**Clear turntable for cupboard and refrigerator**

**Who and why**
- For households that lose jars, bottles and cosmetics at the back of a shelf.
- A hand-turned round tray on its own stand. It brings the back to the front and catches drips.

**Size and capacity**
- At most 260 mm across, to suit shallow shelves.
- Holds ten jars of 50 mm diameter.
- Lifts jars no more than 25 mm off the shelf.
- Wall 20 to 30 mm high: jars stay on, labels stay readable.
- At most 400 g.

**Use**
- Carries 3 kg, spread over the tray, for months.
- Turns both ways without end. At full load, 1 N at the rim starts it.
- Stands loose on a flat shelf and stays put while turned.
- Empty, it doesn't tip when pressed down at the rim with 10 N.
- Can be lifted by the rim in one piece.

**Environment**
- Refrigerator to room temperature; hand washing at up to 50 °C.
- Keeps no more than 5 ml of water inside when stood level after a rinse.
- No rust, no grease.
- Clear, so that spills show. Plastics to EU food-contact rules (Regulation 10/2011).

**Business**
- 200,000 a year.
- Factory cost at most €2.00, packed.

**Maker**
- A housewares firm with injection and blow moulding, thermoforming, sheet-metal pressing, assembly and packing.
- Suppliers for turned, headed, stamped, die-cast and wire parts, bearings, rubber, plating and print.

## Design

**How wide, and what carries the jars**

Ten 50 mm jars set the diameter. However they are packed, they need a flat floor of at least r 95, and a 200 mm tray with the same wall and corner has r 94. At 230 mm the flat floor reaches r 109, so jar centres lie at r 84. Ten fit round the edge and three more inside them. At 250 mm the larger floor, wall and stand add about 50 g, which takes the product past 400 g. I take 230 mm.

Next is the bearing. Plain sliding pads are cheapest. The tray weighs about 2.2 N and the jars 29.4 N, so at a friction coefficient of 0.2 the pads drag with 6.3 N. To start at 1 N on a 115 mm rim they would have to sit inside r 18, and any jar at the edge would then rock the tray. A bought metal swivel plate rolls well, but it spends cost on a part that hides the middle of a clear product. Loose steel balls between tracks moulded into tray and stand need only a cage, so I choose those.

Three balls would do for level ground, but the sides of their triangle lie only 44 mm from the axis on an 88 mm track radius. A 250 g jar at r 84 would rock the tray. With six, the sides lie at 88 × cos 30° = 76 mm, and it takes over 2 kg at r 84.

The track radius follows from the 10 N press. I put the foot ring directly under the balls, so the load goes straight into the shelf. Its outer edge is at r 88.7. The whole weighs 3.5 N and the rim is at r 115, so it tips at 3.5 × 88.7 / 26.3 = 12 N. A track at r 60 would tip at about 4 N. A foot at the edge of the stand would resist more, but the deck would then bend between track and foot.

**The sagging floor**

The tray floor is a plate carried at r 88. With 29.4 N spread inside the balls, q is 0.00121 N/mm². At 3 mm thick and a modulus of 1,550 MPa, D is 4,150 N·mm, and the sag is 0.06 q a⁴/D = 1.05 mm. I allow double for creep: 2.1 mm. A 2 mm floor sags 3.4 times as much. A 4 mm floor adds 48 g and breaks the mass limit. So it is 3 mm, and the boss round the pivot hole stops 2.5 mm above the deck.

The balls are 5 mm, a stock size. Sunk 0.8 mm into the lower track and 0.5 mm into the upper, they leave 3.7 mm between deck and tray, enough for a 2.4 mm cage. Both tracks have a 3 mm section radius, so the balls sit in them without wedging. Jars stand on fine ribs 19.4 mm above the shelf. The wall rises 25 mm from the floor.

**Clear plastic at this price**

Tray and base are clear copolyester. Polycarbonate is tougher, but its food-contact position is harder; polystyrene is cheaper but cracks when dropped. Thermoformed sheet can't give ribs, tracks and a boss on both faces. Injection moulding can, and 200,000 a year pays for the tools. At an assumed 40 s a shot, one cavity makes the year's trays in about 2,200 hours.

Moulding asks for even walls (3 mm tray, 2.5 mm base), ribs of roughly half the wall, 1° of draft and rounded roots. Tray and base are each gated through the central hole, so that the clear floor fills outwards without a weld line. One pass of a drill removes the gate and sizes the bore to 6.3 mm.

**Crumbs and water**

Two low kerbs on the base flank the cage, and two rings under the tray hang outside them, overlapping them by 0.8 mm in height. That makes a crumb trap without contact. A closed inner kerb would dam up to 45 ml on the deck, with no way out but past the pivot, so twelve 4 mm gaps cut each kerb down to the deck. What stays trapped is the track's 2.2 mm² × 553 mm = 1.2 ml, besides a film on the flat deck. Over some 300 cm² of deck, the other 3.8 ml allowed would be only 0.13 mm deep, and water stands a millimetre or more deep on level plastic before it runs off. The walled tray has to be tipped out anyway, but the brief doesn't let me count on users to drain the stand on edge. So the deck needs openings or a fall to its rim, which the model doesn't have yet. A sample rinsed, tipped out and then stood level must keep no more than 5 ml.

Under the deck, four webs join a hollow hub to the foot ring. Webs and hub stop 0.5 mm above the shelf out to r 85.3, so only the ring and the webs' last 2 mm stand. I leave out rubber feet for cost. Full, the base grips the shelf with about 0.2 × 33 = 6.6 N, far above the turning force. Empty, it grips with only 0.7 N, which a brisk push can exceed.

**Keeping the balls in**

The cage is a clarified polypropylene ring, 12 mm wide, with six pockets. Slots beside each pocket leave 0.9 mm jaws, and lips on the jaws catch the ball above and below its equator. Going in, the ball passes lips about 0.24 mm too narrow, so each jaw moves 0.12 mm. The strain is 12 × 0.12 × 0.9 / 6.6² = 3 %, which polypropylene bears. Each pocket gives the ball 0.8 mm of radial play each way, so shrinkage can't force it out of its track. The kerbs stand 1.2 mm off, so the ring never reaches them.

**One pivot that squeezes nothing**

Lifting by the rim rules out a tray that merely drops onto a spigot. A plain rivet through both mouldings is cheap, but I estimate 2 kN to set it. Under a 9 mm washer that falls on 32 mm² of plastic, which yields at about 1.5 kN, and the play would depend on the press stroke.

I use a shoulder rivet instead. Its 6 mm shank is the axle, its shoulder sits on a stock M4 washer, and a 4 mm hollow tail is rolled over beneath. The clinch is metal on metal, and the shank's length sets 0.6 mm of end play. When pressing on the rim of an empty tray uses up that play, the rim drops only 0.3 mm.

The worst pull comes from leaning on the rim of a full tray. It tips at 111 N, and by then the rivet holds the tray down with about 25 N. Cold-headed brass C260, nickel plated, costs less than a turned pin and doesn't rust. Balls and washer are bought in stainless steel, and the balls run dry.

**Assembly**

Press the balls into the cage from its underside. Push the rivet through the tray and lay both upside down in a nest that backs the head. Lay in the cage, lower the base over the rivet, drop on the washer and roll the tail. After the rivet, every piece goes in from above.

**Check against the brief**

- Diameter: met, 230 mm.
- Ten jars: met, thirteen. The rivet head stands 3 mm above the floor, so no jar stands over the centre.
- Lift off the shelf: met, 19.4 mm.
- Wall: met, 25 mm.
- Mass: met, about 360 g (283 cm³ of copolyester at 1.2 g/cm³, plus some 20 g).
- 3 kg for months: to be tested. On paper the floor sags 2.1 mm in a 2.5 mm gap, but creep may also dent the tracks under resting balls.
- Endless turning: met, there is no stop.
- Starting force: I estimate 0.2 to 0.3 N; to be tested.
- Stays put: to be tested on wet glass, full and empty; if it slides, it needs rubber feet after all.
- 10 N at the rim: met at 12 N. The margin is small, the price of a foot under the balls.
- Lifting by the rim: met; the base hangs on the rivet with 1.3 N, and the plastic over the washer yields at about 1.5 kN.
- Refrigerator, and washing at 50 °C: met; copolyester softens only from about 80 °C, and 30 °C changes the cage's radius by 88 × 0.00015 × 30 = 0.4 mm, within its 0.8 mm of play. A dishwasher runs hotter and would need a test.
- Water: probably missed, and still to be tested; the track traps 1.2 ml, and the film on the flat deck comes on top. The deck must change first.
- Rust and grease: no grease; plating to be tested wet.
- Clear: met for tray and base; the cage shows as a pale band.
- Food contact: to be confirmed for the chosen grades.
- Cost: not shown; quotes for resin, moulding, parts, assembly and packing must still be added up against €2.00. The headed rivet, stock balls and washer, and the missing feet serve it.
- Volume: single-cavity tools should cover it; cycle time to be tested.

Weak spots still open: 0.6 mm of play leaves room for warp, but scatter will make some units looser, so the tolerances must be added up. Rolling stretches the end of the brass tail by about 60 %, more than cold-headed brass bears, so it needs an anneal, not yet specified, and then a test for cracking. Leaning on a full tray until it tips can put about 145 N on one ball, which may dent the tracks. The contact stress must be worked out, also for months at rest; if it is too high, more balls are needed. Drilling adds an operation to tray and base.

design.py (build123d, millimetres) builds the pieces and their assembly, and ends with product, the parts list, where each made piece names the folder of its shop programs. Its other words: bodies: what moves as one, the first standing still; joins: how the copies of a body hold; joints: a tree, each at 0 in the pose drawn; couples: gears, screws, belts and cables; order: each copy with the way it comes from, and how far; show: about six seconds of the product at work; set: formed after fitting; planet: wheels on a carrier; carries: the load of its use; yearly: how many are made in a year; spec: the ratings, loads, sizes and flows of such a product; turn: leaves its place by turning.

FILE: design.py
"""Clear turntable: a moulded tray that runs on six caged balls in a moulded base, on a shoulder rivet."""
from math import cos, radians, sin, sqrt, tan

from build123d import *


# Ball bearing
BALL_D, BALLS, TRACK_R = 5, 6, 88
BALL_PHASE = 7  # where the first ball stands, in degrees
GROOVE_R = 0.6 * BALL_D  # section of both races
BASE_GROOVE, TRAY_GROOVE = 0.8, 0.5  # depth of the races

# Ball retainer: it hangs on the balls, which also centre it
RETAINER_W = 12
RETAINER_T = 2.4
POCKET_W, POCKET_L = 5.5, 6.6  # long along the radius, so that shrinkage and cold push no ball out of its race
JAW_T, RELIEF_W = 0.9, 1  # a slot behind each side of a pocket makes it a jaw that springs aside for the ball
LIP_L, LIP_H, LIP_D = 1.2, 1, BALL_D + 0.2  # hollow lips on the jaws wrap the ball and keep it in

# Base, from the shelf up
BASE_R, BASE_T, DECK_Z = 103, 2.5, 12.3
UNDER_Z = DECK_Z - BASE_T
KERB_T, KERB_H, KERB_PLAY = 1.5, 2.3, 1.2  # a low wall on each side of the retainer
DRAINS, DRAIN_W = 12, 4  # gaps through both kerbs, down to the flat deck, let water out
FOOT_T = 1.4  # the foot ring stands right under the balls
WEBS, WEB_T, WEB_PHASE = 4, 1.2, 45
WEB_CORNER_R = 1  # small, so that the race doesn't sink over the webs' ends
WEB_LIFT = 0.5  # webs and hub stay off the shelf
HUB_BORE = 11  # the webs stop at a hub that admits washer and setting anvil
DRAFT, ROOT_R = 1, 0.7  # of all ribs

# Tray, from the underside of its floor
TRAY_R, TRAY_H, TRAY_T, FLARE = 115, 28, 3, 3.5
CORNER_R = 1.5
RIBS, RIB_PITCH, RIB_R, RIB_H = 9, 7.8, 1, 0.4
BEAD_OFFSET, BEAD_W = 10, 5  # two broad beads, as high as the ribs, edge the smooth band over the balls
GUARD_OFFSET, GUARD_T, GUARD_H = 11, 1.5, 2.2  # a ring on each side of the channel hinders crumbs, its section
SKIRT_R, SKIRT_T, SKIRT_H = 111.2, 1.8, 3.5
BOSS_D, BOSS_H = 10.5, 1.2  # it stays clear of the deck when the loaded floor sags and creeps
SEAT_D, SEAT_H = 11.5, 0.8  # keeps small spills from the bore

# Rivet, from its shoulder, which is clinched to the washer below the base: neither moulding is squeezed
HEAD_D, HEAD_H, HEAD_EDGE, SHANK_D = 12.5, 2.2, 0.6, 6
TAIL_D, TAIL_WALL, BORE_DEPTH, CURL_R = 4, 0.55, 1.5, 0.25
RIVET_FILLET = 0.2
PIVOT_D = SHANK_D + 0.3  # bore of tray and base
END_PLAY = 0.6  # between washer and deck, takes up the mouldings' warp
WASHER_D, WASHER_BORE, WASHER_T = 9, 4.3, 0.8  # ISO 7089 M4

BALL_Z = DECK_Z - BASE_GROOVE + BALL_D / 2
TRAY_Z = BALL_Z + BALL_D / 2 - TRAY_GROOVE
RIM_Z = TRAY_H - TRAY_T / 2  # the widest line of the rounded rim
MOUTH_W = sqrt(LIP_D**2 - RETAINER_T**2)  # between the lips' edges, less than the ball
RETAINER_Z = BALL_Z + sqrt(BALL_D**2 - MOUTH_W**2) / 2 - RETAINER_T
SHOULDER_Z = UNDER_Z - END_PLAY
SHANK_L = TRAY_Z + TRAY_T + SEAT_H - SHOULDER_Z
BALL_ANGLES = [BALL_PHASE + i * 360 / BALLS for i in range(BALLS)]
ON_FLOOR = (Align.CENTER, Align.CENTER, Align.MIN)


def rib(x, z, thick, height):
    """Section of a drafted, round-edged rib that rises from z at x, or hangs if height is negative."""
    tip = thick / 2 - abs(height) * tan(radians(DRAFT))
    with BuildSketch() as section:
        corners = [(x - thick / 2, z), (x + thick / 2, z), (x + tip, z + height), (x - tip, z + height)]
        Polygon(*(corners if height > 0 else corners[::-1]), align=None)
        fillet(section.vertices().group_by(Axis.Y)[-1 if height > 0 else 0], thick / 4)
    return section.sketch


def corners_at(sketch, height, r_from, r_to):
    """The corners of a section at one height, between two radii."""
    return [v for v in sketch.vertices() if abs(v.Y - height) < 0.01 and r_from < v.X < r_to]


def make_tray():
    lean = tan(radians(FLARE))
    bore_r, rim_r = PIVOT_D / 2, TRAY_R - TRAY_T / 2
    across = Vector(TRAY_T / 2, 0).rotate(Axis.Z, -FLARE)
    outer, inner = Vector(rim_r, RIM_Z) + across, Vector(rim_r, RIM_Z) - across
    heel, corner = (outer.X - outer.Y * lean, 0), (inner.X - (inner.Y - TRAY_T) * lean, TRAY_T)
    with BuildPart() as tray:
        with BuildSketch(Plane.XZ) as section:
            # Floor, and flared wall with a round rim
            with BuildLine():
                Polyline(inner, corner, (bore_r, TRAY_T), (bore_r, 0), heel, outer)
                ThreePointArc(outer, (rim_r, TRAY_H), inner)
            make_face()
            fillet(corners_at(section, 0, TRACK_R, TRAY_R) + corners_at(section, TRAY_T, TRACK_R, TRAY_R), CORNER_R)
            # Pivot boss, and the seat under the rivet's head
            Polygon((bore_r, -BOSS_H), (BOSS_D / 2 - BOSS_H * tan(radians(DRAFT)), -BOSS_H), (BOSS_D / 2, 0),
                    (SEAT_D / 2, TRAY_T), (BOSS_D / 2, TRAY_T + SEAT_H), (bore_r, TRAY_T + SEAT_H), align=None)
            # Crumb guards and skirt
            for side in (-1, 1):
                add(rib(TRACK_R + side * GUARD_OFFSET, 0, GUARD_T, -GUARD_H))
            add(rib(SKIRT_R - SKIRT_T / 2, 0, SKIRT_T, -SKIRT_H))
            fillet(corners_at(section, 0, bore_r + 1, SKIRT_R + ROOT_R / 2), ROOT_R)
            # Concentric ribs and beads on the floor
            with Locations((0, TRAY_T + RIB_H - RIB_R)):
                with Locations([(RIB_PITCH * (i + 1), 0) for i in range(RIBS)]):
                    Circle(RIB_R)
                with Locations([(TRACK_R + side * BEAD_OFFSET, 0) for side in (-1, 1)]):
                    SlotOverall(BEAD_W, 2 * RIB_R)
            fillet(corners_at(section, TRAY_T, bore_r + 1, TRACK_R + BEAD_OFFSET + BEAD_W), ROOT_R)
            # Upper race
            with Locations((TRACK_R, TRAY_GROOVE - GROOVE_R)):
                Circle(GROOVE_R, mode=Mode.SUBTRACT)
        revolve(axis=Axis.Z)
    return tray.part


def make_base():
    inner, outer = (TRACK_R + side * (RETAINER_W / 2 + KERB_PLAY + KERB_T / 2) for side in (-1, 1))
    hub_r, foot_in, foot_out = HUB_BORE / 2, TRACK_R - FOOT_T / 2, TRACK_R + FOOT_T / 2
    lean = UNDER_Z * tan(radians(DRAFT))
    with BuildPart() as base:
        with BuildSketch(Plane.XZ) as section:
            # Deck on a plinth with a hollow hub
            Polygon((0, UNDER_Z), (hub_r - lean, UNDER_Z), (hub_r, 0), (foot_out, 0), (foot_out + lean, UNDER_Z),
                    (BASE_R, UNDER_Z), (BASE_R, DECK_Z), (0, DECK_Z), align=None)
            fillet(corners_at(section, DECK_Z, outer, BASE_R + 1), CORNER_R)
            # Channel for the retainer
            for r in (inner, outer):
                add(rib(r, DECK_Z, KERB_T, KERB_H))
            for z in (UNDER_Z, DECK_Z):
                fillet(corners_at(section, z, 1, outer + KERB_T), ROOT_R)
            # Lower race
            with Locations((TRACK_R, DECK_Z - BASE_GROOVE + GROOVE_R)):
                Circle(GROOVE_R, mode=Mode.SUBTRACT)
        revolve(axis=Axis.Z)
        # Drain gaps
        with BuildSketch(Plane.XY.offset(DECK_Z)):
            with PolarLocations(TRACK_R, DRAINS):
                Rectangle(outer - inner + 3 * KERB_T, DRAIN_W)
        extrude(amount=KERB_H, taper=-DRAFT, mode=Mode.SUBTRACT)
        # Pockets leave the hub, the radial webs and the foot ring standing
        with BuildSketch() as pockets:
            Circle(foot_in)
            Circle(hub_r + WEB_T, mode=Mode.SUBTRACT)
            with PolarLocations(TRACK_R / 2, WEBS, WEB_PHASE):
                Rectangle(TRACK_R, WEB_T, mode=Mode.SUBTRACT)
            fillet(pockets.vertices(), WEB_CORNER_R)
        extrude(amount=UNDER_Z, taper=DRAFT, mode=Mode.SUBTRACT)
        fillet(base.edges(Select.LAST).group_by(Axis.Z)[-1], ROOT_R)
        Cylinder(foot_in - 2 * WEB_CORNER_R, WEB_LIFT, align=ON_FLOOR, mode=Mode.SUBTRACT)
        Hole(PIVOT_D / 2)
    return base.part


def make_retainer():
    with BuildPart() as retainer:
        with BuildSketch():
            Circle(TRACK_R + RETAINER_W / 2)
            Circle(TRACK_R - RETAINER_W / 2, mode=Mode.SUBTRACT)
            with PolarLocations(TRACK_R, BALLS):
                RectangleRounded(POCKET_L, POCKET_W, ROOT_R, mode=Mode.SUBTRACT)
                with GridLocations(0, POCKET_W + 2 * JAW_T + RELIEF_W, 1, 2):
                    SlotCenterToCenter(POCKET_L, RELIEF_W, mode=Mode.SUBTRACT)
        extrude(amount=RETAINER_T)
        fillet(retainer.edges().group_by(Axis.Z)[0].sort_by(SortBy.LENGTH)[-2:], ROOT_R)
        # Each jaw has one lip above the ball's equator and two below, staggered so that none is an undercut
        with PolarLocations(TRACK_R, BALLS):
            with Locations((0, 0, RETAINER_T - LIP_H), (-LIP_L, 0, 0), (LIP_L, 0, 0)):
                Box(LIP_L, POCKET_W + JAW_T, LIP_H, align=ON_FLOOR)
            with Locations((0, 0, RETAINER_T / 2)):
                Cylinder(LIP_D / 2, 3 * LIP_L, rotation=(0, 90, 0), mode=Mode.SUBTRACT)
    return retainer.part


def make_rivet(straight_tail=0):
    """Semi-tubular shoulder rivet with its tail rolled over, or before setting with that length of tail."""
    tail_r, bore_r, end = TAIL_D / 2, TAIL_D / 2 - TAIL_WALL, -WASHER_T - straight_tail
    with BuildPart() as rivet:
        with BuildSketch(Plane.XZ) as section:
            with BuildLine():
                edge = (HEAD_D / 2, SHANK_L + HEAD_EDGE)
                Polyline((0, SHANK_L + HEAD_H), (0, BORE_DEPTH - WASHER_T + bore_r / 2), (bore_r, BORE_DEPTH - WASHER_T),
                         (bore_r, end), (tail_r, end), (tail_r, 0), (SHANK_D / 2, 0), (SHANK_D / 2, SHANK_L),
                         (HEAD_D / 2, SHANK_L), edge)
                TangentArc((0, SHANK_L + HEAD_H), edge, tangent=(1, 0))
            make_face()
            fillet([v for v in section.vertices() if v.X > bore_r and v.Y > -0.01], RIVET_FILLET)
            if not straight_tail:
                with BuildLine():
                    roll = [CenterArc((tail_r + CURL_R, end), r, 180, 180) for r in (CURL_R, CURL_R + TAIL_WALL)]
                    for t in (0, 1):
                        Line(roll[0] @ t, roll[1] @ t)
                make_face()
        revolve(axis=Axis.Z)
    return rivet.part


def make_washer():
    with BuildPart() as washer:
        Cylinder(WASHER_D / 2, WASHER_T, align=ON_FLOOR)
        Hole(WASHER_BORE / 2)
    return washer.part


def make_ball():
    with BuildPart() as ball:
        Sphere(BALL_D / 2)
    return ball.part


def radial(angle, r=1, z=0):
    return [r * cos(radians(angle)), r * sin(radians(angle)), z]


if __name__ == "__main__":
    ball = make_ball()
    assembly = Compound(children=[
        Location() * make_base(),  # Base-1
        Location((0, 0, RETAINER_Z), BALL_PHASE) * make_retainer(),  # Retainer-1
        *[Location(radial(a, TRACK_R, BALL_Z)) * ball for a in BALL_ANGLES],  # Ball
        Location((0, 0, TRAY_Z)) * make_tray(),  # Tray-1
        Location((0, 0, SHOULDER_Z)) * make_rivet(),  # Rivet-1
        Location((0, 0, SHOULDER_Z - WASHER_T)) * make_washer(),  # Washer-1
    ])

RESIN = "copolyester"
BALL_COPIES = [f"Ball-{i + 1}" for i in range(BALLS)]
product = {
    "name": "Clear turntable, 23 cm",
    "yearly": 200000,
    "pieces": {
        "Base": {"folder": "base", "material": RESIN, "finish": "clear"},
        "Retainer": {"folder": "retainer", "material": "PP", "finish": "clear"},  # a clarified grade, as in clear food boxes
        "Tray": {"folder": "tray", "material": RESIN, "finish": "clear"},
        "Rivet": {"folder": "rivet", "material": "brass C260", "finish": "nickel", "set": True},
        "Ball": {"bought": f"BALL {BALL_D}", "material": "stainless steel 304", "finish": "stainless steel"},
        "Washer": {"bought": "ISO7089 M4", "material": "stainless steel 304", "finish": "stainless steel"},
    },
    "bodies": {
        "base": ["Base-1"],
        "tray": ["Tray-1", "Rivet-1", "Washer-1"],  # the rivet is captive in both bores; its head lies on the tray and goes round with it
        "retainer": ["Retainer-1"],
        **{f"ball {i + 1}": [copy] for i, copy in enumerate(BALL_COPIES)},
    },
    "joins": [["Rivet-1", "Washer-1", "stake"]],
    "joints": [
        # The tray can also lift by END_PLAY, and its weight keeps it on the balls
        {"name": "turn", "type": "hinge", "on": "base", "moves": "tray", "at": [0, 0, TRAY_Z], "axis": [0, 0, 1]},
        {"name": "orbit", "type": "hinge", "on": "base", "moves": "retainer", "at": [0, 0, BALL_Z], "axis": [0, 0, 1]},
        # Each ball is captive in its pocket and has no axle; the hinge is the axis that it rolls about
        *[{"name": f"roll {i + 1}", "type": "hinge", "on": "retainer", "moves": f"ball {i + 1}",
           "at": radial(a, TRACK_R, BALL_Z), "axis": radial(a)} for i, a in enumerate(BALL_ANGLES)],
    ],
    "couples": [
        # The tray's weight and load press all six balls into both races, and the balls push the retainer round
        {"follows": "orbit", "drive": "turn", "ratio": 0.5, "between": ["Ball-1", "Tray-1"], "friction": True, "planet": True},
        *[{"follows": f"roll {i + 1}", "drive": "turn", "ratio": -TRACK_R / BALL_D, "between": [copy, "Tray-1"],
           "friction": True, "planet": True} for i, copy in enumerate(BALL_COPIES)],
    ],
    # The tray lies upside down in a nest that backs the rivet's head, so that each further piece drops into place
    "order": [
        {"group": "bearing", "steps": [{"put": ["Retainer-1"]}, {"put": BALL_COPIES, "from": [0, 0, -1], "travel": 10}]},
        {"put": ["Tray-1"]},
        {"put": ["Rivet-1"], "from": [0, 0, 1], "travel": 40},
        {"put": ["@bearing"], "from": [0, 0, -1], "travel": 20},
        {"put": ["Base-1"], "from": [0, 0, -1], "travel": 45},
        {"put": ["Washer-1"], "from": [0, 0, -1], "travel": 65},  # then the rivet's tail is rolled over it
    ],
    "show": [{"move": {"turn": 360}, "seconds": 3.5}, {"move": {"turn": 120}, "seconds": 2.5}],
    "carries": [{"on": ["Tray-1"], "newtons": 30}],
    "spec": {"size": [2 * TRAY_R, 2 * TRAY_R, TRAY_Z + TRAY_H], "grams": 360},
}
